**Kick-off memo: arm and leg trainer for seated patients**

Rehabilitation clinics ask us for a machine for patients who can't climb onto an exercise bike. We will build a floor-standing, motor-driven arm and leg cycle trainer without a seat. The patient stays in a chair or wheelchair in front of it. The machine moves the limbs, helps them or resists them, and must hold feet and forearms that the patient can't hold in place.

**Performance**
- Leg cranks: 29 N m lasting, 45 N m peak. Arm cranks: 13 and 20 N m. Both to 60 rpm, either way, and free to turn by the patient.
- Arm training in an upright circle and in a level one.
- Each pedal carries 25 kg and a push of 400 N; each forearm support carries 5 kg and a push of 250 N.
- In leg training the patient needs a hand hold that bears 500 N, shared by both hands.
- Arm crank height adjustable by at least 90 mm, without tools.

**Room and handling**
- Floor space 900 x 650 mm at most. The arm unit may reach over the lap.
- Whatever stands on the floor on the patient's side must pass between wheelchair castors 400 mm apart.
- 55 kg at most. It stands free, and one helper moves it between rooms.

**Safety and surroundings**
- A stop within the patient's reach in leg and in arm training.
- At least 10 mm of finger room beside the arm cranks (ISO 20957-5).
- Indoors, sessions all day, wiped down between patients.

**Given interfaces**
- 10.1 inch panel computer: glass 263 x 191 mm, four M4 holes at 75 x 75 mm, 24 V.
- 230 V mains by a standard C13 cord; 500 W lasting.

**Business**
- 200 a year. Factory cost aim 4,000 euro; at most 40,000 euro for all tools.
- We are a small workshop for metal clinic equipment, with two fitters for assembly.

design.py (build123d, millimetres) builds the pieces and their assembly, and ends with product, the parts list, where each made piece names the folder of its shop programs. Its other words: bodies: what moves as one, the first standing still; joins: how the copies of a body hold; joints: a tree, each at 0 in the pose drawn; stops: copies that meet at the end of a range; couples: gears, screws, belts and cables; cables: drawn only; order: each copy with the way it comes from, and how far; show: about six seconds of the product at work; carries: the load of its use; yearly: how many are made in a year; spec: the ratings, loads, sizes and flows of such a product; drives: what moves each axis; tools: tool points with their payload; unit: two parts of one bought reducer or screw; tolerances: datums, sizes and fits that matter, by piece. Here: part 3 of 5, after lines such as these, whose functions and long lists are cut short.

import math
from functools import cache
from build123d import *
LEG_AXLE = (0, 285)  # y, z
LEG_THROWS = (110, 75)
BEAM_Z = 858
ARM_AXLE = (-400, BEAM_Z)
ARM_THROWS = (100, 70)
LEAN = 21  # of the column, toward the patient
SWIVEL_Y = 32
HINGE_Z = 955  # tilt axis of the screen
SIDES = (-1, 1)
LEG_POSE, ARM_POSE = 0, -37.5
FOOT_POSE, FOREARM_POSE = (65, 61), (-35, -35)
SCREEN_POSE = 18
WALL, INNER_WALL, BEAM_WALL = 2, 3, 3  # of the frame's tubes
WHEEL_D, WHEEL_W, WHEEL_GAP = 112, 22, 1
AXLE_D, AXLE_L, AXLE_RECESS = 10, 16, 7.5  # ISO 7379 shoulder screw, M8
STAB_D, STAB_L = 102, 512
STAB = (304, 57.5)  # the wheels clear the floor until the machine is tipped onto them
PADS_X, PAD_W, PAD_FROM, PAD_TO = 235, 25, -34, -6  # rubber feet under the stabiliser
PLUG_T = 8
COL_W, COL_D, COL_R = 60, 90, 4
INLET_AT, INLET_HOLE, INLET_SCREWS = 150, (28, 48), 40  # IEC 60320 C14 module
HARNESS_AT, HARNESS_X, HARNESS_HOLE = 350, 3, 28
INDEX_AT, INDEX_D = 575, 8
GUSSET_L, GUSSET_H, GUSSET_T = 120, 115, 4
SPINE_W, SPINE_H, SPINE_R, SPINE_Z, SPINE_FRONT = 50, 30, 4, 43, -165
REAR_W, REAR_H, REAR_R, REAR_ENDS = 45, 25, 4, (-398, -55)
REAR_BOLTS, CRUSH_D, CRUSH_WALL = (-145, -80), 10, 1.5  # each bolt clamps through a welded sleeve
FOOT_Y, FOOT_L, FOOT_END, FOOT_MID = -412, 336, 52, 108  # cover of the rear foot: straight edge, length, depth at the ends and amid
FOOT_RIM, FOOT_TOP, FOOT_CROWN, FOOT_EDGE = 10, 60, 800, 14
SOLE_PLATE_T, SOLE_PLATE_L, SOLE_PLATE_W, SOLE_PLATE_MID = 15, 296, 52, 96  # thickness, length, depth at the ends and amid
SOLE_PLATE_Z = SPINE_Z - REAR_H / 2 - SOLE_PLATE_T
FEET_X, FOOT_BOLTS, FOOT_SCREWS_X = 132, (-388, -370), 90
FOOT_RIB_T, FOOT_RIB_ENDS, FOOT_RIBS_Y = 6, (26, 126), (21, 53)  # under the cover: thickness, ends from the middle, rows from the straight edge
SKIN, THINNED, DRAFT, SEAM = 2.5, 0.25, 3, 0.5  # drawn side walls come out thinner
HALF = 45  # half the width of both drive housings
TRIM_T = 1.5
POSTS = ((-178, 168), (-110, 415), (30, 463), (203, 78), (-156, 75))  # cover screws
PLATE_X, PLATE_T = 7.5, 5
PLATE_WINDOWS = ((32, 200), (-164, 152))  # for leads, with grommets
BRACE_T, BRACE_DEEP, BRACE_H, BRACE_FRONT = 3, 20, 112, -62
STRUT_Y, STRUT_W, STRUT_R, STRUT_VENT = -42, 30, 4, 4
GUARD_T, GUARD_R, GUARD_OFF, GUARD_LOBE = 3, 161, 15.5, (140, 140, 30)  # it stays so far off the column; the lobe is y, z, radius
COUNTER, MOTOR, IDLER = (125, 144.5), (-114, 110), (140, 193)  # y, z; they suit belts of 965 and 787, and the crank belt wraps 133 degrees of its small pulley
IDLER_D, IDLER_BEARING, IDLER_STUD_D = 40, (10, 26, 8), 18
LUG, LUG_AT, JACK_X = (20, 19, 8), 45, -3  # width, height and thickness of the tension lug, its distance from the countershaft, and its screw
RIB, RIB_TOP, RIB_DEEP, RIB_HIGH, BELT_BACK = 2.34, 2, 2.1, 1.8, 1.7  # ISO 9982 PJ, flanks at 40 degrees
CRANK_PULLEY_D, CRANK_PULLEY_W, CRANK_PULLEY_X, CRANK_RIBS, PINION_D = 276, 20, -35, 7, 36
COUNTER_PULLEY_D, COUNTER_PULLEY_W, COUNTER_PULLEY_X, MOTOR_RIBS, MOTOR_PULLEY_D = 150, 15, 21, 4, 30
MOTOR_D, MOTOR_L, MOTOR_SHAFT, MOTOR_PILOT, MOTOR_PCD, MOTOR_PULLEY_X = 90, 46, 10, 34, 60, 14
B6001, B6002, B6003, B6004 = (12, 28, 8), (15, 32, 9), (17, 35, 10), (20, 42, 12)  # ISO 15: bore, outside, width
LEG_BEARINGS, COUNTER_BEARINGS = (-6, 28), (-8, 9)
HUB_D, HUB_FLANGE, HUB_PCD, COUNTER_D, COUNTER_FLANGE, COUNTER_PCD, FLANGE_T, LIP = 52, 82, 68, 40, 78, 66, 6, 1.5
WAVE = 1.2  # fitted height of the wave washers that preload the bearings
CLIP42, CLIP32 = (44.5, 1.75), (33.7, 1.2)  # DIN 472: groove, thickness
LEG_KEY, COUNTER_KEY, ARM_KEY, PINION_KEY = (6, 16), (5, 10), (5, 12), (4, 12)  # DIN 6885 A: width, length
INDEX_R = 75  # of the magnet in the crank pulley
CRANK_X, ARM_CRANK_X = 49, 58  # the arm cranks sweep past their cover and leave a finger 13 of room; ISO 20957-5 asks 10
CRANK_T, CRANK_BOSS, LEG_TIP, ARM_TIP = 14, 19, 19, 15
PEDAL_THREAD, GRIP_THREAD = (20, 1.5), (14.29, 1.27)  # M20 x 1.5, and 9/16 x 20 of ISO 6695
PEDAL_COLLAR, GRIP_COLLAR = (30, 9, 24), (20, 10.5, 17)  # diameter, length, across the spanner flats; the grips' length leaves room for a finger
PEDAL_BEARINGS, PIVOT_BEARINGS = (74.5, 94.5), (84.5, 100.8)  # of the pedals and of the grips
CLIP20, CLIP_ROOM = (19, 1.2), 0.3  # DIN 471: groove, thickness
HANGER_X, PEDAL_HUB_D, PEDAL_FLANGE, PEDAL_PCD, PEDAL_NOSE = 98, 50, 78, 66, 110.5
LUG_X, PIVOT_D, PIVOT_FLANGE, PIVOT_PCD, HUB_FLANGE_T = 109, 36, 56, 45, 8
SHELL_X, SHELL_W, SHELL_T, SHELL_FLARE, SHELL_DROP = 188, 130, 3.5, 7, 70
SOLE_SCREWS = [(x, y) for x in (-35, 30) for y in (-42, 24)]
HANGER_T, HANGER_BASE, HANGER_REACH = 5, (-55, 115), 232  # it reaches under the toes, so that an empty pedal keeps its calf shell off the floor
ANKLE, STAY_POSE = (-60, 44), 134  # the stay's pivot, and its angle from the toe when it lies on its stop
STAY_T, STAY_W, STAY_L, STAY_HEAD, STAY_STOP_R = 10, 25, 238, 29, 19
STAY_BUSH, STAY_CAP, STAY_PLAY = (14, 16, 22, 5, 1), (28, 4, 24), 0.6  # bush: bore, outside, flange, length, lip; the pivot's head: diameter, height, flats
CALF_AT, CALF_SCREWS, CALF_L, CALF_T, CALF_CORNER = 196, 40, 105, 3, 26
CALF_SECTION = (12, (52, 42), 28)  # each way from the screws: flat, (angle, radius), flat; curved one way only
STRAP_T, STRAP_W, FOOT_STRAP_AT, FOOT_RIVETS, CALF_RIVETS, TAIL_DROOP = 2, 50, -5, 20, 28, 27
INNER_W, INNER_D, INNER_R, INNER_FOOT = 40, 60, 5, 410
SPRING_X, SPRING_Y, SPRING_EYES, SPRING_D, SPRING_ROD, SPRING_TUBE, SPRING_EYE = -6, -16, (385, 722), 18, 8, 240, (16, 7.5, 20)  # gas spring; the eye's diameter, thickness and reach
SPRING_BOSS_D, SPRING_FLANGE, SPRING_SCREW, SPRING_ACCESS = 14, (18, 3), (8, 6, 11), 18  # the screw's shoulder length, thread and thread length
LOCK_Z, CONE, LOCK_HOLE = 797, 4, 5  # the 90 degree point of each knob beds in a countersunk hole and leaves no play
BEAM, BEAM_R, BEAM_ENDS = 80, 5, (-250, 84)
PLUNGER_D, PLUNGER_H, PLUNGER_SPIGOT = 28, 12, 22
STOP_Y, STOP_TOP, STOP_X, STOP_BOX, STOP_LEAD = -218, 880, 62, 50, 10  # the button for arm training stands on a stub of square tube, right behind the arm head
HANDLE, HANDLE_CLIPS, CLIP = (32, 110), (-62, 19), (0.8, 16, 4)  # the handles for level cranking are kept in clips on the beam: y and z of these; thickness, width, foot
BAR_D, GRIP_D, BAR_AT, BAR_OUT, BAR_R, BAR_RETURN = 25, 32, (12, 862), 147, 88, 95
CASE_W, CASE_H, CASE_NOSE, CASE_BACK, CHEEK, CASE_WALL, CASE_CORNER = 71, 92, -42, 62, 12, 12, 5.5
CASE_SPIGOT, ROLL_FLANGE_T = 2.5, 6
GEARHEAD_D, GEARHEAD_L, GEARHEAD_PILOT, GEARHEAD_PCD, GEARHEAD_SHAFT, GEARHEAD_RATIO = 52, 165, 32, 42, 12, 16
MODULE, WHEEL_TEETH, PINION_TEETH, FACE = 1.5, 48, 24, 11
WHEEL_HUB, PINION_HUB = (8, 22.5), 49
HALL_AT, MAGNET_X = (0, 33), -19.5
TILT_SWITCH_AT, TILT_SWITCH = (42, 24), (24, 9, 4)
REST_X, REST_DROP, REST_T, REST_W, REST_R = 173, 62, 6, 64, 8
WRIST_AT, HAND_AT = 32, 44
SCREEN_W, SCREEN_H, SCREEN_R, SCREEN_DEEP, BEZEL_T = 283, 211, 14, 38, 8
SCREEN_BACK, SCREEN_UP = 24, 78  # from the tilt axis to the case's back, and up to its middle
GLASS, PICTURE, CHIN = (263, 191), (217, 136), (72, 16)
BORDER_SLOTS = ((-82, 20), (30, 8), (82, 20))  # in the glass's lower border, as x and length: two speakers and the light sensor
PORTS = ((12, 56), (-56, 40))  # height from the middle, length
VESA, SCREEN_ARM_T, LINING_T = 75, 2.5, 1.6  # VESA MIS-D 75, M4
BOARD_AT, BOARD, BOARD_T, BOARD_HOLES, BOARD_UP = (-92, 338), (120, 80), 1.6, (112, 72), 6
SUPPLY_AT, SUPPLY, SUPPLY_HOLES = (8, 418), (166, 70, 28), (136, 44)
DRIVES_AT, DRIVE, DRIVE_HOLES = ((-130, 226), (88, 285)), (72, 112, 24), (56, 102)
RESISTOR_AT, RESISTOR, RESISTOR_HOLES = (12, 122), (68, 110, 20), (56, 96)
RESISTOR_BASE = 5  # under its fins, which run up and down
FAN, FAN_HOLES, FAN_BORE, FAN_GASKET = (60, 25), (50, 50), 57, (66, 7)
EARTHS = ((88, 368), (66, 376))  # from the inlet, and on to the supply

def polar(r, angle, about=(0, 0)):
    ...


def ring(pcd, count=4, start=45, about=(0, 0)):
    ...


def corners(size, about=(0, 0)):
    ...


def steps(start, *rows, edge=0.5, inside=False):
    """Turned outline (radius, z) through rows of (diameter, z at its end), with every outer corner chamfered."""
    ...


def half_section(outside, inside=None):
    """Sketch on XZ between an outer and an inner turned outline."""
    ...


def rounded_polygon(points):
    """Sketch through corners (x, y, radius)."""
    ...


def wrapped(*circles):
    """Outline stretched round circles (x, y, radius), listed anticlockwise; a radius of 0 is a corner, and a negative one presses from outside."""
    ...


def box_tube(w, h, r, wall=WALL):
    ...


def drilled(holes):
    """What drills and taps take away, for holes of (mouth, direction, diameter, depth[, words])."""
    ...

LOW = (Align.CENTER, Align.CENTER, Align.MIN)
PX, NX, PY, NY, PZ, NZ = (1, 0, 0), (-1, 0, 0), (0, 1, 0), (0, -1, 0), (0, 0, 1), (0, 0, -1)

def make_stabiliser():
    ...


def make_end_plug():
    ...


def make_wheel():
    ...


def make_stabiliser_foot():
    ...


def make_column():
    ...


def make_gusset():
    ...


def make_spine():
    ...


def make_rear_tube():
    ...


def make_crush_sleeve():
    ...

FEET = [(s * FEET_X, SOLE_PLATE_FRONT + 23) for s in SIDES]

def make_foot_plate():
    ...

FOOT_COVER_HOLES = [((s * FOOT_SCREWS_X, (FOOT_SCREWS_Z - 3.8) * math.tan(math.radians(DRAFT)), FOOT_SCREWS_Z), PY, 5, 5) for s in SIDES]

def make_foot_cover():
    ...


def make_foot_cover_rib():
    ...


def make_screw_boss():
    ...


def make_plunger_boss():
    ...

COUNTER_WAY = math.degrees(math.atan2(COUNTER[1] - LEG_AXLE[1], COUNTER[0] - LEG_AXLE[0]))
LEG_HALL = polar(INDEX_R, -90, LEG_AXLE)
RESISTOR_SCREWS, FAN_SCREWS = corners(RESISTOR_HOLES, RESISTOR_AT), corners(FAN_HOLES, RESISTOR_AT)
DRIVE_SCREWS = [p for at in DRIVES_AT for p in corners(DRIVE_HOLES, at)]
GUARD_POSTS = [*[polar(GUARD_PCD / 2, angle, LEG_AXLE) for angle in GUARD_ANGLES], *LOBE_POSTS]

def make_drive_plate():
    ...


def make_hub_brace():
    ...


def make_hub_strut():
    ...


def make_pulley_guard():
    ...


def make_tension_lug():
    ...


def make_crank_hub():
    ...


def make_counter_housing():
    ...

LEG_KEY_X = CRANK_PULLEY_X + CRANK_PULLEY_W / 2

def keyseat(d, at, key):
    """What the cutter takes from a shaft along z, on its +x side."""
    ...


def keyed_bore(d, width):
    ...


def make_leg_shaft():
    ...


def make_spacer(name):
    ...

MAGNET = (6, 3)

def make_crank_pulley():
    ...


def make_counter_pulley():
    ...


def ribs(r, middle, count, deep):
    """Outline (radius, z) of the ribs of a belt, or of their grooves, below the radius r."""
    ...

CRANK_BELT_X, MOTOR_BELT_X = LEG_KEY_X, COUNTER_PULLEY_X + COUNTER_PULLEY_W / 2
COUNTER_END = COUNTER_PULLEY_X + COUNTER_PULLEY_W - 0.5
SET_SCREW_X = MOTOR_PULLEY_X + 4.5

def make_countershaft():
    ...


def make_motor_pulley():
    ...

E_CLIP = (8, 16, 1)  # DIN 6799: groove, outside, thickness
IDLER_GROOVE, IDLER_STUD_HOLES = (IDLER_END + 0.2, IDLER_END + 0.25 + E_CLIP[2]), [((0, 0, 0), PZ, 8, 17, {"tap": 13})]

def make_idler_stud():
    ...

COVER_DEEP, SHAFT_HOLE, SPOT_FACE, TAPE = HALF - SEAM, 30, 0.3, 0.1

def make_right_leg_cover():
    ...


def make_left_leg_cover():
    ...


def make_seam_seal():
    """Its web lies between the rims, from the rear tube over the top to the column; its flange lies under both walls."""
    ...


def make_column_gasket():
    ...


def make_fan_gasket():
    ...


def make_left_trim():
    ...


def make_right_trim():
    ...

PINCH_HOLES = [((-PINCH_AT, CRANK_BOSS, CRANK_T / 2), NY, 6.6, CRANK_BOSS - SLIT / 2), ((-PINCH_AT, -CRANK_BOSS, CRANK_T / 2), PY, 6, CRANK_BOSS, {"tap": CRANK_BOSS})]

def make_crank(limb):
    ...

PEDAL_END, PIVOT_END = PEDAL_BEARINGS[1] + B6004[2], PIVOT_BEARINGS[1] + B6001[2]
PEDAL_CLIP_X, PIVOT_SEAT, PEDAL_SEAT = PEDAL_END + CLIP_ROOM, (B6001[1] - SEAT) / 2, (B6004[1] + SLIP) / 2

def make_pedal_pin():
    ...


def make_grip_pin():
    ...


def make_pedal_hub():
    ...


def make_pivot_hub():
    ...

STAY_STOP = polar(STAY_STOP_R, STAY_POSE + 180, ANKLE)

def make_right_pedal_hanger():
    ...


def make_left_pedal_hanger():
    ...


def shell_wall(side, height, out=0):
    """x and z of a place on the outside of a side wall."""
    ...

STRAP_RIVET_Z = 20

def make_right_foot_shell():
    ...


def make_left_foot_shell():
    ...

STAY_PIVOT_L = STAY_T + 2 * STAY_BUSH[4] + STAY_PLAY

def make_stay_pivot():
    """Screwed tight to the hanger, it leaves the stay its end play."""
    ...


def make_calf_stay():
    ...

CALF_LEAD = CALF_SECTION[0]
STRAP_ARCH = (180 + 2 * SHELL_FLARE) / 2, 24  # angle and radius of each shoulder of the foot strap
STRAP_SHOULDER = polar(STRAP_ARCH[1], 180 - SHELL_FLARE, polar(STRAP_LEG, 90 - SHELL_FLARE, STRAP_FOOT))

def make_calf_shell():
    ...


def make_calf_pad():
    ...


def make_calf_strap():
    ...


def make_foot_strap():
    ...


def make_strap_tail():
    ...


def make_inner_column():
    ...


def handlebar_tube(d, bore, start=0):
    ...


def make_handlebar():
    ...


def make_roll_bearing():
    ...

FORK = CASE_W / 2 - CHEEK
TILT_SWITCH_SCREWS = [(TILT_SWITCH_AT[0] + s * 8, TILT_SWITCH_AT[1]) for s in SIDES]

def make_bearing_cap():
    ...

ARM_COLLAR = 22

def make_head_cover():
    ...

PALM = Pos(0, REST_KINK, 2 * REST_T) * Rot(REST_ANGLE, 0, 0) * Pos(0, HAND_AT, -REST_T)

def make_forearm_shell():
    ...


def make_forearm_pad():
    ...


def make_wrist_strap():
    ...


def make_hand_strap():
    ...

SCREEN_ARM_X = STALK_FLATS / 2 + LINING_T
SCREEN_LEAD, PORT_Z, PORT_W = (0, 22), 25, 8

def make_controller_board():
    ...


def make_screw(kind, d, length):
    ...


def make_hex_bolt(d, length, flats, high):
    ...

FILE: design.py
@cache
def make_shoulder_screw(d, length, thread, reach, head, high):
    with BuildPart() as screw:
        revolve(half_section(steps(-length - reach, (thread, -length), (d, 0), (head, high), edge=0.3)), Axis.Z)
        with BuildSketch(Plane.XY.offset(high)):
            RegularPolygon(d / 4, 6, major_radius=False)
        extrude(amount=-0.7 * high, mode=Mode.SUBTRACT)
    return screw.part


@cache
def make_washer(bore, d, t):
    with BuildPart() as washer:
        Cylinder(d / 2, t, align=LOW)
        Cylinder(bore / 2, t, align=LOW, mode=Mode.SUBTRACT)
    return washer.part


@cache
def make_nut(d, flats, high, insert=0):
    with BuildPart() as nut:
        with BuildSketch():
            RegularPolygon(flats / 2, 6, major_radius=False)
        extrude(amount=high)
        Cylinder(0.47 * flats, high + insert, align=LOW)
        Cylinder(d / 2, high + insert, align=LOW, mode=Mode.SUBTRACT)
    return nut.part


@cache
def make_turned(*rows, start=0, bore=0, edge=0.3):
    """A plain round standard part, from rows of (diameter, z at its end)."""
    with BuildPart() as part:
        revolve(half_section(steps(start, *rows, edge=edge), [(bore / 2, start), (bore / 2, rows[-1][1])]), Axis.Z)
    return part.part


@cache
def make_bearing_ring(bearing, outer):
    bore, d, width = bearing
    r, play = round(bore + 0.32 * (d - bore), 1) / 2, 0.05 * outer
    track = [(r + 6 * play, 0), (r + 6 * play, 0.3 * width - play), (r + 1 + play, 0.3 * width - play)]
    track += [(x, width - z) for x, z in track[::-1]]
    with BuildPart() as race:
        revolve(half_section(steps(0, (d, width), edge=0.3), track) if outer else half_section(track, steps(0, (bore, width), edge=0.6 if bore >= 20 else 0.3, inside=True)), Axis.Z)
    return race.part


def make_circlip(bearing, clip):
    with BuildPart() as circlip:
        Cylinder(clip[0] / 2, clip[1], align=LOW)
        with Locations((0.6, 0)):
            Cylinder(bearing[1] / 2 - 2.4, clip[1], align=LOW, mode=Mode.SUBTRACT)
        Box(clip[0], 7, clip[1], align=(Align.MIN, Align.CENTER, Align.MIN), mode=Mode.SUBTRACT)
    return circlip.part


def make_pin_circlip():
    """It tapers toward its two eyes."""
    groove, t = CLIP20
    with BuildPart() as clip:
        with BuildSketch():
            with Locations((-0.6, 0)):
                Circle(groove / 2 + 2)
            with Locations([polar(groove / 2 + 1.9, s * 16) for s in SIDES]):
                Circle(2.1)
                Circle(1, mode=Mode.SUBTRACT)
            Circle(groove / 2, mode=Mode.SUBTRACT)
            Rectangle(groove, 3, align=(Align.MIN, Align.CENTER), mode=Mode.SUBTRACT)
        extrude(amount=t)
    return clip.part


def make_e_clip():
    groove, d, t = E_CLIP
    with BuildPart() as clip:
        add(make_washer(groove, d, t))
        Box(d, 0.85 * groove, t, align=(Align.MIN, Align.CENTER, Align.MIN), mode=Mode.SUBTRACT)
    return clip.part


def make_wave_washer(bearing, high):
    return make_washer(bearing[1] - 7, bearing[1] - 0.4, high)


def make_key(d, at, key):
    with BuildPart() as part:
        add(keyseat(d, at, key))
    return part.part


@cache
def make_rivet(grip):
    with BuildPart() as rivet:
        revolve(half_section([(1.2, -grip - 2.4), (2.7, -grip - 1.5), (3.5, -grip), (2, -grip), (2, 0), (3.5, 0), (2.7, 1.5), (1.2, 2.4)]), Axis.Z)
    return rivet.part


@cache
def make_hex_spacer(d, length, stud=0):
    """Tapped at both ends, or with a stud below z = 0."""
    with BuildPart() as spacer:
        with BuildSketch():
            RegularPolygon(d * 0.875, 6, major_radius=False)
        extrude(amount=length)
        with Locations((0, 0, length)):
            Hole(d / 2, min(10, length - 1) if stud else length)
        if stud:
            Cylinder(d / 2, stud, align=(Align.CENTER, Align.CENTER, Align.MAX))
    return spacer.part


def make_o_ring():
    with BuildPart() as o_ring:
        Torus(11, 1)
    return o_ring.part


def make_belt(large, small, apart, middle, count, idler=None):
    """Its ribs lie on the flat rim of the large pulley, at the origin, and in the grooves of the small one, on +x; an idler bears on its back."""
    with BuildPart() as belt:
        under, half = large / 2 + RIB_HIGH, count * RIB / 2
        path = wrapped((0, 0, under), (apart, 0, small / 2), *([(*idler, -IDLER_D / 2 - BELT_BACK)] if idler else [])).wire()
        section = half_section([(under, middle - half), *ribs(under, middle, count, RIB_HIGH), (under, middle + half)], [(under + BELT_BACK, middle - half), (under + BELT_BACK, middle + half)])
        start = path.position_at(0)
        sweep(Rot(0, 0, math.degrees(math.atan2(start.Y, start.X))) * section, path=path)
    return belt.part


def make_idler_wheel():
    """Flat wheel, moulded round the outer ring of its bearing; z = 0 is its middle."""
    (bore, d, width), half = IDLER_BEARING, CRANK_PULLEY_W / 2
    with BuildPart() as idler:
        revolve(half_section(steps(-half, (IDLER_D, half)), steps(-half, (d + 4, -width / 2), (bore + 7, width / 2), (d + 4, half), inside=True)), Axis.Z)
    return idler.part


def make_idler_ring():
    bore, _, width = IDLER_BEARING
    return make_turned((bore + 6.4, width / 2), start=-width / 2, bore=bore)


PINION_SET = PINION_HUB - 5  # its set screw


def make_bevel_gear(teeth, mate, hub_d, hub, bore, key):
    """Straight teeth about z, their cone's apex at the origin; one tooth lies on +x."""
    cone, reach = math.atan2(teeth, mate), MODULE * math.hypot(teeth, mate) / 2
    pitch, small, root = reach * math.tan(cone), 1 - FACE / reach, -1.25 * MODULE

    def on_back_cone(up, across=0):
        return Vector(reach * math.sin(cone) + up * math.cos(cone), across, reach * math.cos(cone) - up * math.sin(cone))

    def half_tooth(up):
        involute = lambda r: math.tan(a := math.acos(min(1, pitch * math.cos(math.radians(20)) / r))) - a
        return (pitch + up) * ((math.pi * MODULE / 4 - 0.04) / pitch + involute(pitch) - involute(pitch + up))

    flank = [(up, half_tooth(up)) for up in (MODULE * f for f in (-1.5, -0.6, 0, 0.5, 1))]
    heel = [on_back_cone(up, w) for up, w in flank] + [on_back_cone(up, -w) for up, w in flank[::-1]]
    tooth = Solid.make_loft([Wire.make_polygon([p * f for p in heel]) for f in (0.998, small + 0.002)], ruled=True)
    toe, foot, back = on_back_cone(root) * small, on_back_cone(root), on_back_cone(root - 2.5)
    front = [(hub_d / 2, hub[0]), (hub_d / 2, toe.Z)] if hub[0] else []
    with BuildPart() as gear:
        revolve(half_section([*front, (toe.X, toe.Z), (foot.X, foot.Z), (back.X, back.Z), (hub_d / 2, back.Z), (hub_d / 2, hub[1])]), Axis.Z)
        with PolarLocations(0, teeth):
            add(tooth)
        extrude(keyed_bore(bore + 0.02, key), hub[1], mode=Mode.SUBTRACT)
        if not hub[0]:
            add(drilled([((0, hub_d / 2, PINION_SET), NY, 4, hub_d / 2 - 4)]), mode=Mode.SUBTRACT)
    return gear.part


# ---- Bought units
def make_knob():
    """Star knob with its M10 stud along -z; the stud ends in a cone."""
    with BuildPart() as knob:
        with BuildSketch(Plane.XY.offset(8)):
            Circle(21.5)
            with PolarLocations(26, 7):
                Circle(6.5, mode=Mode.SUBTRACT)
        extrude(amount=15)
        revolve(half_section([(14, 8), (22, 12), (22, 18), (19, 21.5), (12, 23)]), Axis.Z, mode=Mode.INTERSECT)
        revolve(half_section([(5 - CONE, -KNOB_STUD - CONE), (5, -KNOB_STUD), (5, 0), (9, 0), (10, 9)]), Axis.Z)
    return knob.part


KNOB_STUD, THUMB_SCREW_L, PLUNGER_STROKE, PLUNGER_FREE = 26, 25, 8, 4  # the last is thread that stays outside the boss
PLUNGER_NOSE, PLUNGER_TIP = INNER_D / 2 - COL_D / 2 - PLUNGER_H, INNER_D / 2 - 5 - COL_D / 2 - PLUNGER_H


def make_plunger_body():
    """The knob turns it by a hexagon inside, and its nose clamps the inner column."""
    with BuildPart() as body:
        revolve(half_section(steps(PLUNGER_NOSE, (16, PLUNGER_FREE), (18, 16)), [(INDEX_D / 2 + 0.03, PLUNGER_NOSE), (INDEX_D / 2 + 0.03, 16)]), Axis.Z)
    return body.part


def spring_eye(part):
    """Adds the eye of a gas spring about the y axis, with its neck toward +z."""
    d, t, reach = SPRING_EYE
    with BuildPart() as end:
        with BuildSketch(Plane.XZ):
            Circle(d / 2)
            Rectangle(SPRING_ROD + 2, reach, align=(Align.CENTER, Align.MIN))
            Circle(SPRING_ROD / 2 + 0.05, mode=Mode.SUBTRACT)
        extrude(amount=t / 2, both=True)
        add(part)
    return end.part


def make_gas_spring_tube():
    start = SPRING_EYE[2]
    bore = [(0, start), (0, start + 10), (SPRING_ROD / 2 + 0.05, start + 10), (SPRING_ROD / 2 + 0.05, start + SPRING_TUBE)]
    with BuildPart() as cylinder:
        revolve(half_section(steps(start, (SPRING_D, start + SPRING_TUBE), edge=2), bore), Axis.Z)
    return spring_eye(cylinder.part)


def make_gas_spring_rod():
    return spring_eye(make_turned((SPRING_ROD, SPRING_EYE[2] + SPRING_TUBE - 10), start=SPRING_EYE[2]))


def make_plunger_pin():
    with BuildPart() as pin:
        revolve(half_section([*steps(PLUNGER_TIP, (INDEX_D, 16))[:2], (INDEX_D / 2, 16), (11, 16), (12, 26), (19, 30), (20, 35), (18, 39), (10, 42)]), Axis.Z)
    return pin.part


def make_leg_motor_stator():
    """Its flange face lies on z = 0; the encoder sits under the rear cap."""
    with BuildPart() as stator:
        revolve(half_section(steps(-MOTOR_L, (56, 8 - MOTOR_L), (MOTOR_D, 0), (MOTOR_PILOT, 3), edge=1),
                             [(0, -MOTOR_L), (0, -34), (30.5, -34), (30.5, -9), (MOTOR_SHAFT / 2 + 0.05, -9), (MOTOR_SHAFT / 2 + 0.05, 3)]), Axis.Z)
        with Locations(ring(MOTOR_PCD)):
            Cylinder(2.5, 8, align=(Align.CENTER, Align.CENTER, Align.MAX), mode=Mode.SUBTRACT)
    return stator.part


def make_leg_motor_rotor():
    with BuildPart() as rotor:
        revolve(half_section(steps(-33.5, (60, -9.5), (MOTOR_SHAFT, COUNTER_END - PLATE_X - 1))), Axis.Z)
        with Locations((MOTOR_SHAFT / 2 - 1, 0, 5)):
            Box(2, MOTOR_SHAFT, 30, align=(Align.MIN, Align.CENTER, Align.MIN), mode=Mode.SUBTRACT)  # flat for the set screw
    return rotor.part


def make_gearmotor_case():
    """Gearhead, motor and encoder along z, from the flange face."""
    with BuildPart() as case:
        revolve(half_section(steps(-5, (GEARHEAD_PILOT, 0), (GEARHEAD_D, 64), (GEARHEAD_D - 3, 68), (GEARHEAD_D, GEARHEAD_L - 20), (44, GEARHEAD_L)),
                             [(GEARHEAD_SHAFT / 2 + 0.05, -5), (GEARHEAD_SHAFT / 2 + 0.05, 76), (14.5, 76), (14.5, 138), (0, 138), (0, GEARHEAD_L)]), Axis.Z)
        with Locations(ring(GEARHEAD_PCD)):
            Cylinder(2.5, 10, align=LOW, mode=Mode.SUBTRACT)
    return case.part


GEARHEAD_FACE = CASE_BACK + CASE_SPIGOT
PINION_KEY_Y = PINION_HUB - 9

def make_gearmotor_shaft():
    with BuildPart() as shaft:
        revolve(half_section(steps(PINION_HUB - 18, (GEARHEAD_SHAFT, PINION_HUB), (GEARHEAD_SHAFT + 3, GEARHEAD_FACE - 5.5), (GEARHEAD_SHAFT, GEARHEAD_FACE + 40))), Axis.Z)
        add(keyseat(GEARHEAD_SHAFT, PINION_KEY_Y, PINION_KEY), mode=Mode.SUBTRACT)
    return shaft.part


def make_gearmotor_rotor():
    return make_turned((GEARHEAD_SHAFT, 76.5), (28, 137.5), start=40.5)


def make_hall_switch():
    """Flange type, its sensing end toward -y."""
    with BuildPart() as switch:
        with BuildSketch():
            RectangleRounded(24, 9, 2)
            Rectangle(8, HALL_AT[1] - ARM_COLLAR / 2 - 2.5, align=(Align.CENTER, Align.MAX))
            with Locations([(s * 8, 0) for s in SIDES]):
                Circle(1.7, mode=Mode.SUBTRACT)
        extrude(amount=6)
    return switch.part


def make_tilt_switch():
    with BuildPart() as switch:
        with BuildSketch():
            RectangleRounded(*TILT_SWITCH[:2], 2)
            with Locations([(y - TILT_SWITCH_AT[0], 0) for y, _ in TILT_SWITCH_SCREWS]):
                Circle(1.7, mode=Mode.SUBTRACT)
        extrude(amount=TILT_SWITCH[2])
    return switch.part


def make_supply():
    with BuildPart() as supply:
        Box(*SUPPLY, align=LOW)
        with Locations((0, 0, SUPPLY[2])):
            with GridLocations(7, 1, 16, 1):
                Box(3, SUPPLY[1] - 16, 2, mode=Mode.SUBTRACT)
        with Locations([(s * (SUPPLY[0] / 2 - 14), 0, SUPPLY[2]) for s in SIDES]):
            Box(1, SUPPLY[1], 2, mode=Mode.SUBTRACT)  # joints of the terminal covers
        with Locations(corners(SUPPLY_HOLES)):
            Cylinder(1.5, 6, align=LOW, mode=Mode.SUBTRACT)
    return supply.part


def make_servo_drive():
    with BuildPart() as drive:
        Box(*DRIVE[:2], 3, align=LOW)
        Box(DRIVE[0], DRIVE[1] - 22, DRIVE[2], align=LOW)
        with Locations([(0, s * (DRIVE[1] / 2 - 7)) for s in SIDES]):
            Box(42, 8, 17, align=LOW)  # plug-in terminals
        with Locations(corners(DRIVE_HOLES)):
            Cylinder(2.25, 3, align=LOW, mode=Mode.SUBTRACT)
    return drive.part


def make_brake_resistor():
    """Its fins stand on z = 0, so that the drive plate closes their channels."""
    with BuildPart() as resistor:
        Box(*RESISTOR, align=LOW)
        with GridLocations(3.5, 1, 14, 1):
            Box(2.4, RESISTOR[1], RESISTOR[2] - RESISTOR_BASE, align=LOW, mode=Mode.SUBTRACT)
        with Locations(corners(RESISTOR_HOLES)):
            Cylinder(2, 10, align=LOW, mode=Mode.SUBTRACT)
    return resistor.part


def make_fan():
    with BuildPart() as fan:
        with BuildSketch():
            RectangleRounded(FAN[0], FAN[0], 4)
            Circle(FAN_BORE / 2, mode=Mode.SUBTRACT)
            with Locations(corners(FAN_HOLES)):
                Circle(2.2, mode=Mode.SUBTRACT)
        extrude(amount=FAN[1])
        with Locations((0, 0, FAN[1])):
            Cylinder(14, FAN[1] - 3, align=(Align.CENTER, Align.CENTER, Align.MAX))
            with PolarLocations(0, 2, angular_range=180):
                Box(FAN_BORE + 1, 3, 3, align=(Align.CENTER, Align.CENTER, Align.MAX))
    return fan.part


def make_mains_inlet():
    """Rocker switch above, fuse drawer amid, C14 socket below."""
    with BuildPart() as inlet:
        with BuildSketch():
            RectangleRounded(48, 56, 6)
            with Locations([(s * INLET_SCREWS / 2, 0) for s in SIDES]):
                Circle(1.7, mode=Mode.SUBTRACT)
        extrude(amount=3)
        with BuildSketch():
            RectangleRounded(INLET_HOLE[0] - 0.5, INLET_HOLE[1] - 0.5, 3)
        extrude(amount=-30)
        with Locations((0, 16, 3)):
            Box(19, 12, 8)
        with Locations((0, -13, 3)):
            Box(24, 16.4, 32, mode=Mode.SUBTRACT)
    return inlet.part


def make_cord_connector():
    with BuildPart() as connector:
        with Locations((0, -13, -13)):
            Box(24.04, 16.44, 16.5, align=LOW)
        with BuildSketch(Plane((0, -13, 3.5))):
            RectangleRounded(27, 20, 4)
        extrude(amount=30, taper=8)
    return connector.part


def make_mains_plug():
    """Lies on its side, its three blades toward +x."""
    with BuildPart() as plug:
        extrude(rounded_polygon([(0, -6, 2), (14, -8, 10), (30, -18, 8), (44, -18, 2), (44, 18, 2), (30, 18, 8), (14, 8, 10), (0, 6, 2)]), 26)
        fillet(plug.faces().filter_by(Axis.Z).edges(), 1.5)
        with Locations((53, -7, 8), (53, 7, 8), (53, 0, 19)):
            Box(18, 1.5, 6.4)
    return plug.part


@cache
def make_grommet(wall):
    with BuildPart() as grommet:
        revolve(half_section(steps(-wall - 2, (HARNESS_HOLE + 4, -wall), (HARNESS_HOLE, 0), (HARNESS_HOLE + 4, 2)), steps(-wall - 2, (HARNESS_HOLE - 4, 2), edge=1, inside=True)), Axis.Z)
    return grommet.part


@cache
def make_ring_terminal():
    with BuildPart() as terminal:
        add(make_washer(4.3, 8, 0.8))
        with Locations((9, 0, 0)):
            Box(12, 4, 0.8, align=LOW)
        with Locations((12, 0, 0)):
            Box(8, 4.5, 4.5, align=LOW)
    return terminal.part


@cache
def make_stop_button():
    with BuildPart() as button:
        revolve(half_section([(10, -38), (10, -18), (11, -18), (11, 0), (14.5, 0), (14.5, 6), (9, 7), (9, 14), (18, 16), (18, 22), (12, 26), (4, 27)]), Axis.Z)
    return button.part


def make_housing_plug():
    inside = STOP_BOX - 2 * WALL + 0.04
    with BuildPart() as plug:
        with BuildSketch():
            RectangleRounded(STOP_BOX, STOP_BOX, COL_R)
        extrude(amount=3)
        chamfer(plug.edges().group_by(Axis.Z)[-1], 1)
        extrude(box_tube(inside, inside, COL_R - WALL + 1), -10)
    return plug.part


def make_blanking_plug():
    return make_turned((SPRING_ACCESS + 0.04, 0), (SPRING_ACCESS + 3, 1.5), start=-5, edge=0.6)


@cache
def make_handle():
    """It takes the place of a grip pin."""
    d, length = HANDLE
    with BuildPart() as handle:
        revolve(half_section(steps(-length / 2, (d, length / 2), edge=4)), Axis.Z)
        with BuildSketch(Plane.XY.offset(-length / 2)):
            RegularPolygon(GRIP_COLLAR[2] / 2, 6, major_radius=False)
        extrude(amount=-GRIP_COLLAR[1])
        revolve(half_section(steps(0.5 - length / 2 - GRIP_COLLAR[1] - CRANK_T, (GRIP_THREAD[0], -length / 2))), Axis.Z)
    return handle.part


@cache
def make_handle_clip():
    """Its foot lies on z = 0, and its jaws reach round the y axis of the handle."""
    (t, width, foot), r = CLIP, HANDLE[0] / 2 - 0.02
    with BuildPart() as clip:
        with BuildSketch(Plane.XZ):
            for grow, mode in ((t, Mode.ADD), (0, Mode.SUBTRACT)):
                with Locations((0, foot + HANDLE[0] / 2)):
                    Circle(r + grow, mode=mode)
                with Locations((0, t - grow)):
                    Rectangle(10 + 2 * grow, 2 * foot, align=(Align.CENTER, Align.MIN), mode=mode)
            with Locations((0, foot + HANDLE[0])):
                Rectangle(2 * HANDLE[0], 0.5 * HANDLE[0], mode=Mode.SUBTRACT)
        extrude(amount=width / 2, both=True)
        Cylinder(2.15, 2 * t, mode=Mode.SUBTRACT)
    return clip.part


def make_handlebar_grip():
    return handlebar_tube(GRIP_D, BAR_D, BEAM / 2 + 3)


DISPLAY_FRONT = SCREEN_DEEP + BEZEL_T - SKIN - 0.5  # from the floor of the case


def make_display_body():
    """Panel computer: its back on z = 0, sockets along its left side."""
    with BuildPart() as body:
        with BuildSketch():
            RectangleRounded(GLASS[0] - 2, GLASS[1] - 6, 8)
        extrude(amount=DISPLAY_FRONT - 3)
        with BuildSketch(Plane.XY.offset(DISPLAY_FRONT - 3)):
            RectangleRounded(*GLASS, 4)
            Rectangle(PICTURE[0] + 2.2, PICTURE[1] + 2.2, mode=Mode.SUBTRACT)
        extrude(amount=3)
        with BuildSketch(Plane.XY.offset(DISPLAY_FRONT)):
            for x, length in BORDER_SLOTS:
                with Locations((x, -(GLASS[1] + PICTURE[1]) / 4)):
                    SlotOverall(length, 4)
        extrude(amount=-1.5, mode=Mode.SUBTRACT)
        with Locations(corners((VESA, VESA))):
            Cylinder(2, 9, align=LOW, mode=Mode.SUBTRACT)
        with Locations([(1 - GLASS[0] / 2, up + k * length / 4, SCREEN_DEEP - SKIN - PORT_Z) for up, length in PORTS for k in SIDES]):
            Box(16, 13, 5.5, mode=Mode.SUBTRACT)
    return body.part


def make_display_panel():
    with BuildPart() as panel:
        with Locations((0, 0, DISPLAY_FRONT - 2.5)):
            Box(*PICTURE, 2.5, align=LOW)
    return panel.part


def make_display_tape():
    with BuildPart() as tape:
        with BuildSketch(Plane.XY.offset(DISPLAY_FRONT - 3)):
            Rectangle(*PICTURE)
            Rectangle(PICTURE[0] - 8, PICTURE[1] - 8, mode=Mode.SUBTRACT)
        extrude(amount=0.5)
    return tape.part


# ---- Places
def across(y, z, side=1, turn=0):
    """A place on the middle plane whose z points out to that side, and whose x is turned from +y toward +z."""
    return Plane((0, y, z), x_dir=(0, *polar(1, turn)), z_dir=(side, 0, 0)).location


def facing(origin, way, x=None):
    return Plane(origin, x_dir=x, z_dir=way).location


def out(distance, x=0, y=0):
    return Pos(x, y, distance)


def spot(place, *point):
    return [round(v, 3) for v in (place * Pos(*point)).position]


def heading(place, *way):
    return [round(v, 5) for v in (place * Pos(*way)).position - place.position]


FLIP = Rot(180, 0, 0)
SIDE = across(0, 0)
PLATE_LEFT, PLATE_RIGHT = SIDE * out(PLATE_X), SIDE * out(PLATE_X + PLATE_T)
COLUMN = Pos(0, *STAB) * Rot(LEAN, 0, 0)
SPINE = facing((0, 0, SPINE_Z), PY, NX)
FOOT = Pos(0, FOOT_Y, FOOT_RIM)
INLET = COLUMN * facing((0, COL_D / 2, INLET_AT), PY, NX)
MAINS_PLUG = Pos(150, 440, 0)
PLUNGER = COLUMN * facing((0, COL_D / 2 + PLUNGER_H, INDEX_AT), PY)
LEG, ARM = across(*LEG_AXLE, 1, LEG_POSE), across(*ARM_AXLE, 1, ARM_POSE)
COUNTERSHAFT_AT, MOTOR_AT = across(*COUNTER, 1, COUNTER_WAY), across(*MOTOR)
LEG_CRANKS, ARM_CRANKS = ([across(*axle, s, pose + 90 - 90 * s) for s in SIDES] for axle, pose in ((LEG_AXLE, LEG_POSE), (ARM_AXLE, ARM_POSE)))
PEDAL_PINS, GRIP_PINS = ([polar(s * throw, pose, axle) for s in SIDES] for axle, throw, pose in ((LEG_AXLE, LEG_THROWS[1], LEG_POSE), (ARM_AXLE, ARM_THROWS[0], ARM_POSE)))
PEDALS = [across(*pin, s, tilt) for pin, s, tilt in zip(PEDAL_PINS, SIDES, FOOT_POSE)]
PIVOTS = [across(*pin, s, tilt) for pin, s, tilt in zip(GRIP_PINS, SIDES, FOREARM_POSE)]
CRANK_FACES = [at * out(x) for cranks, x in ((LEG_CRANKS, CRANK_X), (ARM_CRANKS, ARM_CRANK_X)) for at in cranks]
SHELLS = [Pos(0, *pin) * Rot(tilt, 0, 0) * Pos(s * SHELL_X, 0, -SHELL_DROP) for pin, s, tilt in zip(PEDAL_PINS, SIDES, FOOT_POSE)]
ANKLES = [spot(pedal, ANKLE[0], s * ANKLE[1], 0)[1:] for pedal, s in zip(PEDALS, SIDES)]
STAY_X = HANGER_X - (STAY_PIVOT_L + STAY_T) / 2
CALVES = [across(*polar(CALF_AT, tilt + STAY_POSE, ankle), s, tilt + STAY_POSE + 90) * out(STAY_X + STAY_T) for ankle, s, tilt in zip(ANKLES, SIDES, FOOT_POSE)]
CALF_WINGS = [calf * Pos(CALF_LEAD, 0, CALF_T + CALF_SECTION[1][1]) * Rot(0, -CALF_SECTION[1][0], 0) * Pos(CALF_SECTION[2] / 2, 0, -CALF_SECTION[1][1]) for calf in CALVES]
SHELL_WALLS = [[shell * facing((shell_wall(wall, STRAP_RIVET_Z)[0], FOOT_STRAP_AT, STRAP_RIVET_Z), (wall * polar(1, SHELL_FLARE)[0], 0, -polar(1, SHELL_FLARE)[1]), NY)
                for shell, s in zip(SHELLS, SIDES) for wall in [s * outer]] for outer in SIDES]  # inner walls, outer walls
RESTS = [Pos(0, *pin) * Rot(tilt, 0, 0) * Pos(s * REST_X, 0, -REST_DROP) for pin, s, tilt in zip(GRIP_PINS, SIDES, FOREARM_POSE)]
WRISTS, PALMS = [rest * out(REST_T, 0, WRIST_AT) for rest in RESTS], [rest * PALM for rest in RESTS]
# Every rivet has a washer on the webbing; these places lie on the webbing, and their z points away from it.
RIVET_WASHER = 4.3, 12, 1
INNER_RIVETS, OUTER_RIVETS = ([at * side * out(0, s * FOOT_RIVETS / 2) for at in walls for s in SIDES] for walls, side in zip(SHELL_WALLS, (out(-SHELL_T - STRAP_T) * FLIP, out(STRAP_T))))
CALF_STRAP_RIVETS = [at * out(-CALF_T - STRAP_T, 0, s * CALF_RIVETS / 2) * FLIP for at in CALF_WINGS for s in SIDES]
SWIVEL_AT, BEAM_AT, CASE = Pos(0, SWIVEL_Y, 0), Pos(0, 0, BEAM_Z), Pos(0, *ARM_AXLE)
BARS = [Pos(0, *BAR_AT) * Rot(0, 90 - 90 * s, 0) for s in SIDES]
PINION = CASE * facing((0, 0, 0), PY, PX) * Rot(0, 0, 180 / PINION_TEETH)
GEARHEAD = CASE * facing((0, GEARHEAD_FACE, 0), PY, PX)
HEAD_SIDES = [across(*ARM_AXLE, s) for s in SIDES]
ARM_HALL = across(*ARM_AXLE) * out(-FORK, *HALL_AT)
HINGES = [across(SWIVEL_Y, HINGE_Z, s, -SCREEN_POSE) for s in SIDES]
SCREEN = Pos(0, SWIVEL_Y, HINGE_Z) * Rot(-SCREEN_POSE, 0, 0)
SCREEN_CASE = SCREEN * Pos(0, -SCREEN_BACK - SCREEN_DEEP, SCREEN_UP) * Rot(-90, 0, 0)
DISPLAY = SCREEN_CASE * out(SCREEN_DEEP - SKIN) * FLIP
POST_L = (HALF - SKIN + PLATE_X, HALF - SKIN - PLATE_X - PLATE_T)
GUARD_X = SKIN - HALF
GUARD_POST_L, GUARD_STUD = PLATE_X - GUARD_X - GUARD_T, PLATE_T - 0.5
HEAD_GAP = HALF - SKIN - CASE_W / 2
MOTOR_WAY = math.degrees(math.atan2(MOTOR[1] - COUNTER[1], MOTOR[0] - COUNTER[0]))
PULLEY_SCREW_X = COUNTER_PULLEY_X + COUNTER_PULLEY_W
HALL_TIP = CRANK_PULLEY_X + CRANK_PULLEY_W + 1.5
TILT_BOLT_X, DISC_SPRING_T = SCREEN_ARM_X + SCREEN_ARM_T, 0.8
JACK, JACK_L = COUNTERSHAFT_AT * facing((-LUG_AT, 0, JACK_X), NX, PY), 50  # its z points away from the countershaft
IDLER_ON_BELT = polar(math.dist(IDLER, LEG_AXLE), math.degrees(math.atan2(IDLER[1] - LEG_AXLE[1], IDLER[0] - LEG_AXLE[0])) - COUNTER_WAY)
IDLER_AT = PLATE_LEFT * out(0, *IDLER) * FLIP
SPRING_WALLS = [[COLUMN * facing((SPRING_X, s * depth / 2, along), PY, PX) for depth, along in zip((COL_D, INNER_D), SPRING_EYES)] for s in SIDES]  # front, back
STOP_AT = Pos(STOP_X, STOP_Y, STOP_TOP)
CLIPS = [BEAM_AT * facing((BEAM / 2, HANDLE_CLIPS[0], s * HANDLE_CLIPS[1]), PX, NZ) for s in SIDES]
HANDLES = [at * facing((0, -30, CLIP[2] + HANDLE[0] / 2), PY, PX) for at in CLIPS]
TILT_SWITCH_ON = HEAD_SIDES[0] * out(CASE_W / 2, TILT_SWITCH_AT[0], -TILT_SWITCH_AT[1])
BEAM_END = BEAM_AT * facing((0, BEAM_ENDS[1], 0), PY, PX)
NOSE = CASE * facing((0, CASE_NOSE, 0), PY, PZ)

if __name__ == "__main__":
    cap, button, sunk, grub, tapping = ((lambda d, length, kind=kind: make_screw(kind, d, length)) for kind in ("ISO4762", "ISO7380", "ISO10642", "ISO4026", "TAPPING"))
    end_plug, wheel, gusset, screw_boss, pedal_pin, grip_pin, pedal_hub = make_end_plug(), make_wheel(), make_gusset(), make_screw_boss(), make_pedal_pin(), make_grip_pin(), make_pedal_hub()
    pivot_hub, stay_pivot, calf_stay, calf_shell, calf_strap, foot_strap = make_pivot_hub(), make_stay_pivot(), make_calf_stay(), make_calf_shell(), make_calf_strap(), make_foot_strap()
    strap_tail, handlebar, grip, roll_bearing, bearing_cap = make_strap_tail(), make_handlebar(), make_handlebar_grip(), make_roll_bearing(), make_bearing_cap()
    hub_circlip, stay_bush = make_circlip(B6004, CLIP42), make_turned((STAY_BUSH[2], 0), (STAY_BUSH[1] + 0.04, STAY_BUSH[3] - STAY_BUSH[4]), start=-STAY_BUSH[4], bore=STAY_BUSH[0] + 0.06)
    head_cover, forearm_shell, forearm_pad, wrist_strap, hand_strap = make_head_cover(), make_forearm_shell(), make_forearm_pad(), make_wrist_strap(), make_hand_strap()
    rivet = lambda t: out(RIVET_WASHER[2]) * make_rivet(t + STRAP_T + RIVET_WASHER[2])
    knob, servo_drive, magnet = make_knob(), make_servo_drive(), make_turned(MAGNET, edge=0.2)
    assembly = Compound(children=[
        across(*STAB) * make_stabiliser(),  # Stabiliser-1
        *[across(*STAB, s) * out(STAB_L / 2 - PLUG_T) * end_plug for s in SIDES],  # End plug
        *[across(*STAB, s) * out(STAB_L / 2 + WHEEL_GAP) * wheel for s in SIDES],  # Wheel
        *[across(*STAB, s) * out(STAB_L / 2 + AXLE_L) * make_shoulder_screw(AXLE_D, AXLE_L, 8, 13, 16, 7) for s in SIDES],  # Wheel axle
        *[across(*STAB) * out(s * PADS_X - PAD_W / 2) * make_stabiliser_foot() for s in SIDES],  # Stabiliser foot
        COLUMN * make_column(),  # Column-1
        *[COLUMN * facing((s * COL_W / 2, s * GUSSET_T / 2, STAB_D / 2), (0, -s, 0), (s, 0, 0)) * gusset for s in SIDES],  # Gusset
        SPINE * make_spine(),  # Spine-1
        PLATE_LEFT * make_drive_plate(),  # Drive plate-1
        PLATE_LEFT * out(-BRACE_DEEP) * make_hub_brace(),  # Hub brace-1
        Pos(PLATE_X - BRACE_DEEP / 2, STRUT_Y) * make_hub_strut(),  # Hub strut-1
        JACK * out(0, 0, JACK_X - PLATE_X) * make_tension_lug(),  # Tension lug-1
        PLUNGER * out(-PLUNGER_H) * make_plunger_boss(),  # Plunger boss-1
        COLUMN * facing((COL_W / 2, 0, INDEX_AT), PX) * screw_boss,  # Screw boss-1
        SPINE * make_rear_tube(),  # Rear tube-1
        *[across(y, SPINE_Z) * out(-REAR_W / 2) * make_crush_sleeve() for y in REAR_BOLTS],  # Crush sleeve
        *[across(y, SPINE_Z, -1) * out(SPINE_W / 2) * cap(6, 60) for y in REAR_BOLTS],  # Spine bolt
        *[across(y, SPINE_Z) * out(SPINE_W / 2) * make_nut(6, 10, 5.2, 1.8) for y in REAR_BOLTS],  # Spine nut
        out(SOLE_PLATE_Z) * make_foot_plate(),  # Foot plate-1
        *[out(SOLE_PLATE_Z + SOLE_PLATE_T + WALL, 0, y) * cap(6, 12) for y in FOOT_BOLTS],  # Foot bolt
        *[out(0, *p) * make_turned((30, 9), (14, 13), (8, SOLE_PLATE_Z + SOLE_PLATE_T + 1), edge=0.6) for p in FEET],  # Levelling foot
        FOOT * make_foot_cover(),  # Foot cover-1
        *[facing((0, FOOT_Y + y, SOLE_PLATE_Z + SOLE_PLATE_T), (0, -s, 0), (s, 0, 0)) * out(-FOOT_RIB_T / 2) * make_foot_cover_rib() for s in SIDES for y in FOOT_RIBS_Y],  # Foot cover rib
        *[FOOT * facing(mouth, NY) * button(4, 8) for mouth, *_ in FOOT_COVER_HOLES],  # Foot cover screw

        across(*LEG_AXLE) * make_crank_hub(),  # Crank hub-1
        *[PLATE_RIGHT * out(0, *p) * cap(6, 12) for p in ring(HUB_PCD, about=LEG_AXLE)],  # Hub screw
        *[LEG * out(x) * make_bearing_ring(B6004, True) for x in LEG_BEARINGS],  # Leg bearing outer
        *[LEG * out(x) * make_bearing_ring(B6004, False) for x in LEG_BEARINGS],  # Leg bearing inner
        LEG * out(LEG_BEARINGS[0] - WAVE) * make_wave_washer(B6004, WAVE),  # Hub wave washer-1
        LEG * out(LEG_BEARINGS[0] - WAVE - CLIP42[1]) * hub_circlip,  # Hub circlip-1
        LEG * make_leg_shaft(),  # Leg shaft-1
        *[LEG * out(x) * make_spacer("Leg spacer") for x in (CRANK_PULLEY_X + CRANK_PULLEY_W, LEG_BEARINGS[1] + B6004[2])],  # Leg spacer
        LEG * out(-CRANK_X) * make_spacer("Crank spacer"),  # Crank spacer-1
        LEG * make_key(B6004[0], LEG_KEY_X, LEG_KEY),  # Leg key-1
        LEG * out(CRANK_PULLEY_X) * make_crank_pulley(),  # Crank pulley-1
        LEG * out(CRANK_PULLEY_X + CRANK_PULLEY_W - MAGNET[1], INDEX_R) * magnet,  # Index magnet-1
        SIDE * out(0, *LEG_HALL) * make_turned((8, HALL_TIP + 40), start=HALL_TIP),  # Leg index switch-1
        *[at * out(x, *LEG_HALL) * make_nut(8, 13, 4) for at, x in ((PLATE_LEFT, -4), (PLATE_RIGHT, 0))],  # Index switch nut
        COUNTERSHAFT_AT * make_counter_housing(),  # Counter housing-1
        *[at * out(PLATE_X + PLATE_T, *p) * make_washer(5.3, 10, 1) for at, pcd in ((COUNTERSHAFT_AT, COUNTER_PCD), (MOTOR_AT, MOTOR_PCD)) for p in ring(pcd)],  # Slot washer
        *[COUNTERSHAFT_AT * out(PLATE_X + PLATE_T + 1, *p) * cap(5, 12) for p in ring(COUNTER_PCD)],  # Counter screw
        JACK * out(COUNTER_D / 2 - LUG_AT + JACK_L) * make_hex_bolt(6, JACK_L, 10, 4),  # Tension screw-1
        JACK * out(LUG[2]) * make_nut(6, 10, 5.2),  # Tension nut-1
        *[COUNTERSHAFT_AT * out(x) * make_bearing_ring(B6002, True) for x in COUNTER_BEARINGS],  # Counter bearing outer
        *[COUNTERSHAFT_AT * out(x) * make_bearing_ring(B6002, False) for x in COUNTER_BEARINGS],  # Counter bearing inner
        COUNTERSHAFT_AT * out(COUNTER_BEARINGS[0] - WAVE) * make_wave_washer(B6002, WAVE),  # Counter wave washer-1
        COUNTERSHAFT_AT * out(COUNTER_BEARINGS[0] - WAVE - CLIP32[1]) * make_circlip(B6002, CLIP32),  # Counter circlip-1
        COUNTERSHAFT_AT * make_countershaft(),  # Countershaft-1
        COUNTERSHAFT_AT * out(COUNTER_BEARINGS[0] + B6002[2]) * make_spacer("Counter spacer"),  # Counter spacer-1
        COUNTERSHAFT_AT * out(COUNTER_BEARINGS[1] + B6002[2]) * make_spacer("Pulley spacer"),  # Pulley spacer-1
        COUNTERSHAFT_AT * make_key(B6002[0], MOTOR_BELT_X, COUNTER_KEY),  # Counter key-1
        COUNTERSHAFT_AT * out(COUNTER_PULLEY_X) * make_counter_pulley(),  # Counter pulley-1
        COUNTERSHAFT_AT * out(PULLEY_SCREW_X) * make_washer(6.4, 18, 1.6),  # End washer M6-1
        COUNTERSHAFT_AT * out(PULLEY_SCREW_X + 1.6) * button(6, 12),  # Pulley screw with thread lock-1
        MOTOR_AT * out(PLATE_X) * make_leg_motor_stator(),  # Leg motor stator-1
        MOTOR_AT * out(PLATE_X) * make_leg_motor_rotor(),  # Leg motor rotor-1
        *[MOTOR_AT * out(PLATE_X + PLATE_T + 1, *p) * cap(5, 12) for p in ring(MOTOR_PCD)],  # Motor screw
        MOTOR_AT * make_motor_pulley(),  # Motor pulley-1
        MOTOR_AT * facing((MOTOR_SHAFT / 2 - 1 + 6, 0, SET_SCREW_X), PX) * grub(4, 6),  # Set screw with thread lock-1
        IDLER_AT * make_idler_stud(),  # Idler stud-1
        PLATE_RIGHT * out(0, *IDLER) * button(8, 16),  # Idler screw with thread lock-1
        across(*IDLER) * out(CRANK_BELT_X) * make_idler_ring(),  # Idler ring-1
        across(*IDLER) * out(CRANK_BELT_X) * make_idler_wheel(),  # Idler wheel-1
        IDLER_AT * out(IDLER_GROOVE[0]) * make_e_clip(),  # Idler clip-1
        across(*LEG_AXLE, 1, COUNTER_WAY) * make_belt(CRANK_PULLEY_D, PINION_D, math.dist(LEG_AXLE, COUNTER), CRANK_BELT_X, CRANK_RIBS, IDLER_ON_BELT),  # Crank belt-1
        across(*COUNTER, 1, MOTOR_WAY) * make_belt(COUNTER_PULLEY_D, MOTOR_PULLEY_D, math.dist(COUNTER, MOTOR), MOTOR_BELT_X, MOTOR_RIBS),  # Motor belt-1
        *[PLATE_LEFT * out(0, *p) * FLIP * make_hex_spacer(4, GUARD_POST_L, GUARD_STUD) for p in GUARD_POSTS],  # Guard post
        SIDE * out(GUARD_X) * make_pulley_guard(),  # Pulley guard-1
        *[SIDE * out(GUARD_X, *p) * FLIP * sunk(4, 10) for p in GUARD_POSTS],  # Guard screw

        PLATE_RIGHT * out(0, *SUPPLY_AT) * make_supply(),  # Power supply-1
        *[PLATE_LEFT * out(0, *p) * FLIP * cap(3, 10) for p in corners(SUPPLY_HOLES, SUPPLY_AT)],  # Supply screw
        *[PLATE_RIGHT * out(0, *at) * servo_drive for at in DRIVES_AT],  # Servo drive
        *[PLATE_RIGHT * out(3, *p) * cap(4, 8) for p in DRIVE_SCREWS],  # Drive screw with thread lock
        PLATE_LEFT * out(0, *RESISTOR_AT) * FLIP * make_brake_resistor(),  # Brake resistor-1
        *[PLATE_RIGHT * out(0, *p) * cap(4, 12) for p in RESISTOR_SCREWS],  # Resistor screw with thread lock
        PLATE_RIGHT * out(0, *RESISTOR_AT) * make_fan(),  # Fan-1
        *[PLATE_RIGHT * out(FAN[1], *p) * make_washer(4.3, 9, 0.8) for p in FAN_SCREWS],  # Fan washer
        *[PLATE_RIGHT * out(FAN[1] + 0.8, *p) * button(4, 30) for p in FAN_SCREWS],  # Fan screw
        PLATE_RIGHT * out(FAN[1], *RESISTOR_AT) * make_fan_gasket(),  # Fan gasket-1
        *[PLATE_RIGHT * out(0, *p) * make_hex_spacer(3, BOARD_UP, PLATE_T) for p in corners(BOARD_HOLES, BOARD_AT)],  # Board standoff
        PLATE_RIGHT * out(BOARD_UP, *BOARD_AT) * make_controller_board(),  # Controller board-1
        *[PLATE_RIGHT * out(BOARD_UP + BOARD_T, *p) * button(3, 6) for p in corners(BOARD_HOLES, BOARD_AT)],  # Board screw
        *[PLATE_RIGHT * out(0, *p) * make_washer(4.3, 8, 0.5) for p in EARTHS],  # Earth washer
        *[PLATE_RIGHT * out(0.5, *p) * make_ring_terminal() for p in EARTHS],  # Earth terminal
        *[PLATE_RIGHT * out(1.3, *p) * cap(4, 6) for p in EARTHS],  # Earth screw
        INLET * make_mains_inlet(),  # Mains inlet-1
        *[INLET * out(3, s * INLET_SCREWS / 2) * tapping(2.9, 9.5) for s in SIDES],  # Inlet screw
        INLET * make_cord_connector(),  # Cord connector-1
        MAINS_PLUG * make_mains_plug(),  # Mains plug-1
        COLUMN * facing((HARNESS_X, -COL_D / 2, HARNESS_AT), NY) * make_grommet(WALL),  # Grommet-1
        *[PLATE_RIGHT * out(0, *p) * make_grommet(PLATE_T) for p in PLATE_WINDOWS],  # Plate grommet
        *[PLATE_LEFT * out(0, *p) * FLIP * make_hex_spacer(4, POST_L[0], 12) for p in POSTS],  # Long cover post
        *[PLATE_RIGHT * out(0, *p) * make_hex_spacer(4, POST_L[1]) for p in POSTS],  # Short cover post
        COLUMN * facing((0, -COL_D / 2, 0), NY, PX) * make_column_gasket(),  # Column gasket-1
        SIDE * make_seam_seal(),  # Seam seal-1
        across(0, 0, -1) * out(SEAM) * make_left_leg_cover(),  # Left leg cover-1
        SIDE * out(SEAM) * make_right_leg_cover(),  # Right leg cover-1
        *[across(*p, s) * out(HALF - SPOT_FACE) * button(4, 8) for s in SIDES for p in POSTS],  # Leg cover screw
        SIDE * out(-HALF - TAPE - TRIM_T) * make_left_trim(),  # Left trim-1
        SIDE * out(HALF + TAPE) * make_right_trim(),  # Right trim-1

        CRANK_FACES[0] * make_crank("leg"),  # Left leg crank-1
        CRANK_FACES[1] * make_crank("leg"),  # Right leg crank-1
        CRANK_FACES[2] * make_crank("arm"),  # Left arm crank-1
        CRANK_FACES[3] * make_crank("arm"),  # Right arm crank-1
        *[at * out(CRANK_T) * make_washer(8.4, 23, 4) for at in CRANK_FACES],  # Crank washer
        *[at * out(CRANK_T + 4) * button(8, 20) for at in CRANK_FACES],  # Crank screw with thread lock

        *[at * facing(PINCH_HOLES[0][0], PY) * button(6, 35) for at in CRANK_FACES],  # Pinch screw with thread lock
        PEDALS[0] * pedal_pin,  # Left pedal pin-1
        PEDALS[1] * pedal_pin,  # Right pedal pin-1
        *[at * pedal_hub for at in PEDALS],  # Pedal hub
        *[at * out(x) * make_bearing_ring(B6004, True) for at in PEDALS for x in PEDAL_BEARINGS],  # Pedal bearing outer
        *[at * out(x) * make_bearing_ring(B6004, False) for at in PEDALS for x in PEDAL_BEARINGS],  # Pedal bearing inner
        *[at * out(PEDAL_BEARINGS[0] + B6004[2]) * make_spacer("Pedal spacer") for at in PEDALS],  # Pedal spacer
        *[at * out(PEDAL_CLIP_X) * make_pin_circlip() for at in PEDALS],  # Pin circlip
        *[at * out(PEDAL_CLIP_X) * hub_circlip for at in PEDALS],  # Hub circlip
        *[at * out(HANGER_X + HANGER_T, *p) * button(5, 12) for at in PEDALS for p in ring(PEDAL_PCD)],  # Hanger screw
        PIVOTS[0] * grip_pin,  # Left grip pin-1
        PIVOTS[1] * grip_pin,  # Right grip pin-1
        *[at * pivot_hub for at in PIVOTS],  # Pivot hub
        *[at * out(x) * make_bearing_ring(B6001, True) for at in PIVOTS for x in PIVOT_BEARINGS],  # Pivot bearing outer
        *[at * out(x) * make_bearing_ring(B6001, False) for at in PIVOTS for x in PIVOT_BEARINGS],  # Pivot bearing inner
        *[at * out(PIVOT_BEARINGS[0] + B6001[2]) * make_spacer("Pivot spacer") for at in PIVOTS],  # Pivot spacer
        *[at * out(PIVOT_END) * make_washer(5.3, 15, 1.2) for at in PIVOTS],  # End washer M5
        *[at * out(PIVOT_END + 1.2) * button(5, 10) for at in PIVOTS],  # Pivot screw with thread lock
        *[at * out(LUG_X + REST_T, *p) * button(5, 12) for at in PIVOTS for p in ring(PIVOT_PCD)],  # Hanger screw

        PEDALS[0] * out(HANGER_X) * make_left_pedal_hanger(),  # Left pedal hanger-1
        PEDALS[1] * out(HANGER_X) * make_right_pedal_hanger(),  # Right pedal hanger-1
        SHELLS[0] * make_left_foot_shell(),  # Left foot shell-1
        SHELLS[1] * make_right_foot_shell(),  # Right foot shell-1
        *[at * out(SHELL_T, s * x, y) * sunk(5, 8) for at, s in zip(SHELLS, SIDES) for x, y in SOLE_SCREWS],  # Sole screw
        *[at * out(STRAP_SHOULDER[1] + STRAP_ARCH[1], 0, FOOT_STRAP_AT) * Rot(0, 0, 90 + 90 * s) * foot_strap for at, s in zip(SHELLS, SIDES)],  # Foot strap
        *[at * Rot(0, 0, TAIL_DROOP) * strap_tail for at in (SHELL_WALLS[1][0] * out(STRAP_T) * FLIP, SHELL_WALLS[1][1])],  # Strap tail
        *[at * rivet(SHELL_T) for at in INNER_RIVETS],  # Inner strap rivet
        *[at * rivet(SHELL_T) for at in OUTER_RIVETS],  # Outer strap rivet
        *[at * make_washer(*RIVET_WASHER) for at in (*INNER_RIVETS, *OUTER_RIVETS, *CALF_STRAP_RIVETS)],  # Rivet washer
        *[across(*ankle, 1, tilt + STAY_POSE) * out(x) * calf_stay for ankle, tilt, x in zip(ANKLES, FOOT_POSE, (-STAY_X - STAY_T, STAY_X))],  # Calf stay
        *[across(*ankle, s) * at * stay_bush for ankle, s in zip(ANKLES, SIDES) for at in (out(STAY_X), out(STAY_X + STAY_T) * FLIP)],  # Stay bush
        *[across(*ankle, s) * out(HANGER_X) * FLIP * stay_pivot for ankle, s in zip(ANKLES, SIDES)],  # Stay pivot
        *[across(*ankle, s) * out(HANGER_X + HANGER_T) * button(8, 20) for ankle, s in zip(ANKLES, SIDES)],  # Stay screw with thread lock
        *[at * out(HANGER_X, STAY_STOP[0], s * STAY_STOP[1]) * FLIP * cap(5, 6) for at, s in zip(PEDALS, SIDES)],  # Stay stop
        *[at * calf_shell for at in CALVES],  # Calf shell
        *[at * out(CALF_T, 0, s * CALF_SCREWS / 2) * button(5, 20) for at in CALVES for s in SIDES],  # Calf screw
        *[at * out(-STAY_T, 0, s * CALF_SCREWS / 2) * FLIP * make_turned((10, 6.5), (20, 11.5), bore=5) for at in CALVES for s in SIDES],  # Calf nut
        *[at * out(CALF_T) * make_calf_pad() for at in CALVES],  # Calf pad
        *[at * out(-CALF_T - STRAP_T) * calf_strap for at in CALF_WINGS],  # Calf strap
        *[at * rivet(CALF_T) for at in CALF_STRAP_RIVETS],  # Calf rivet

        COLUMN * make_inner_column(),  # Inner column-1
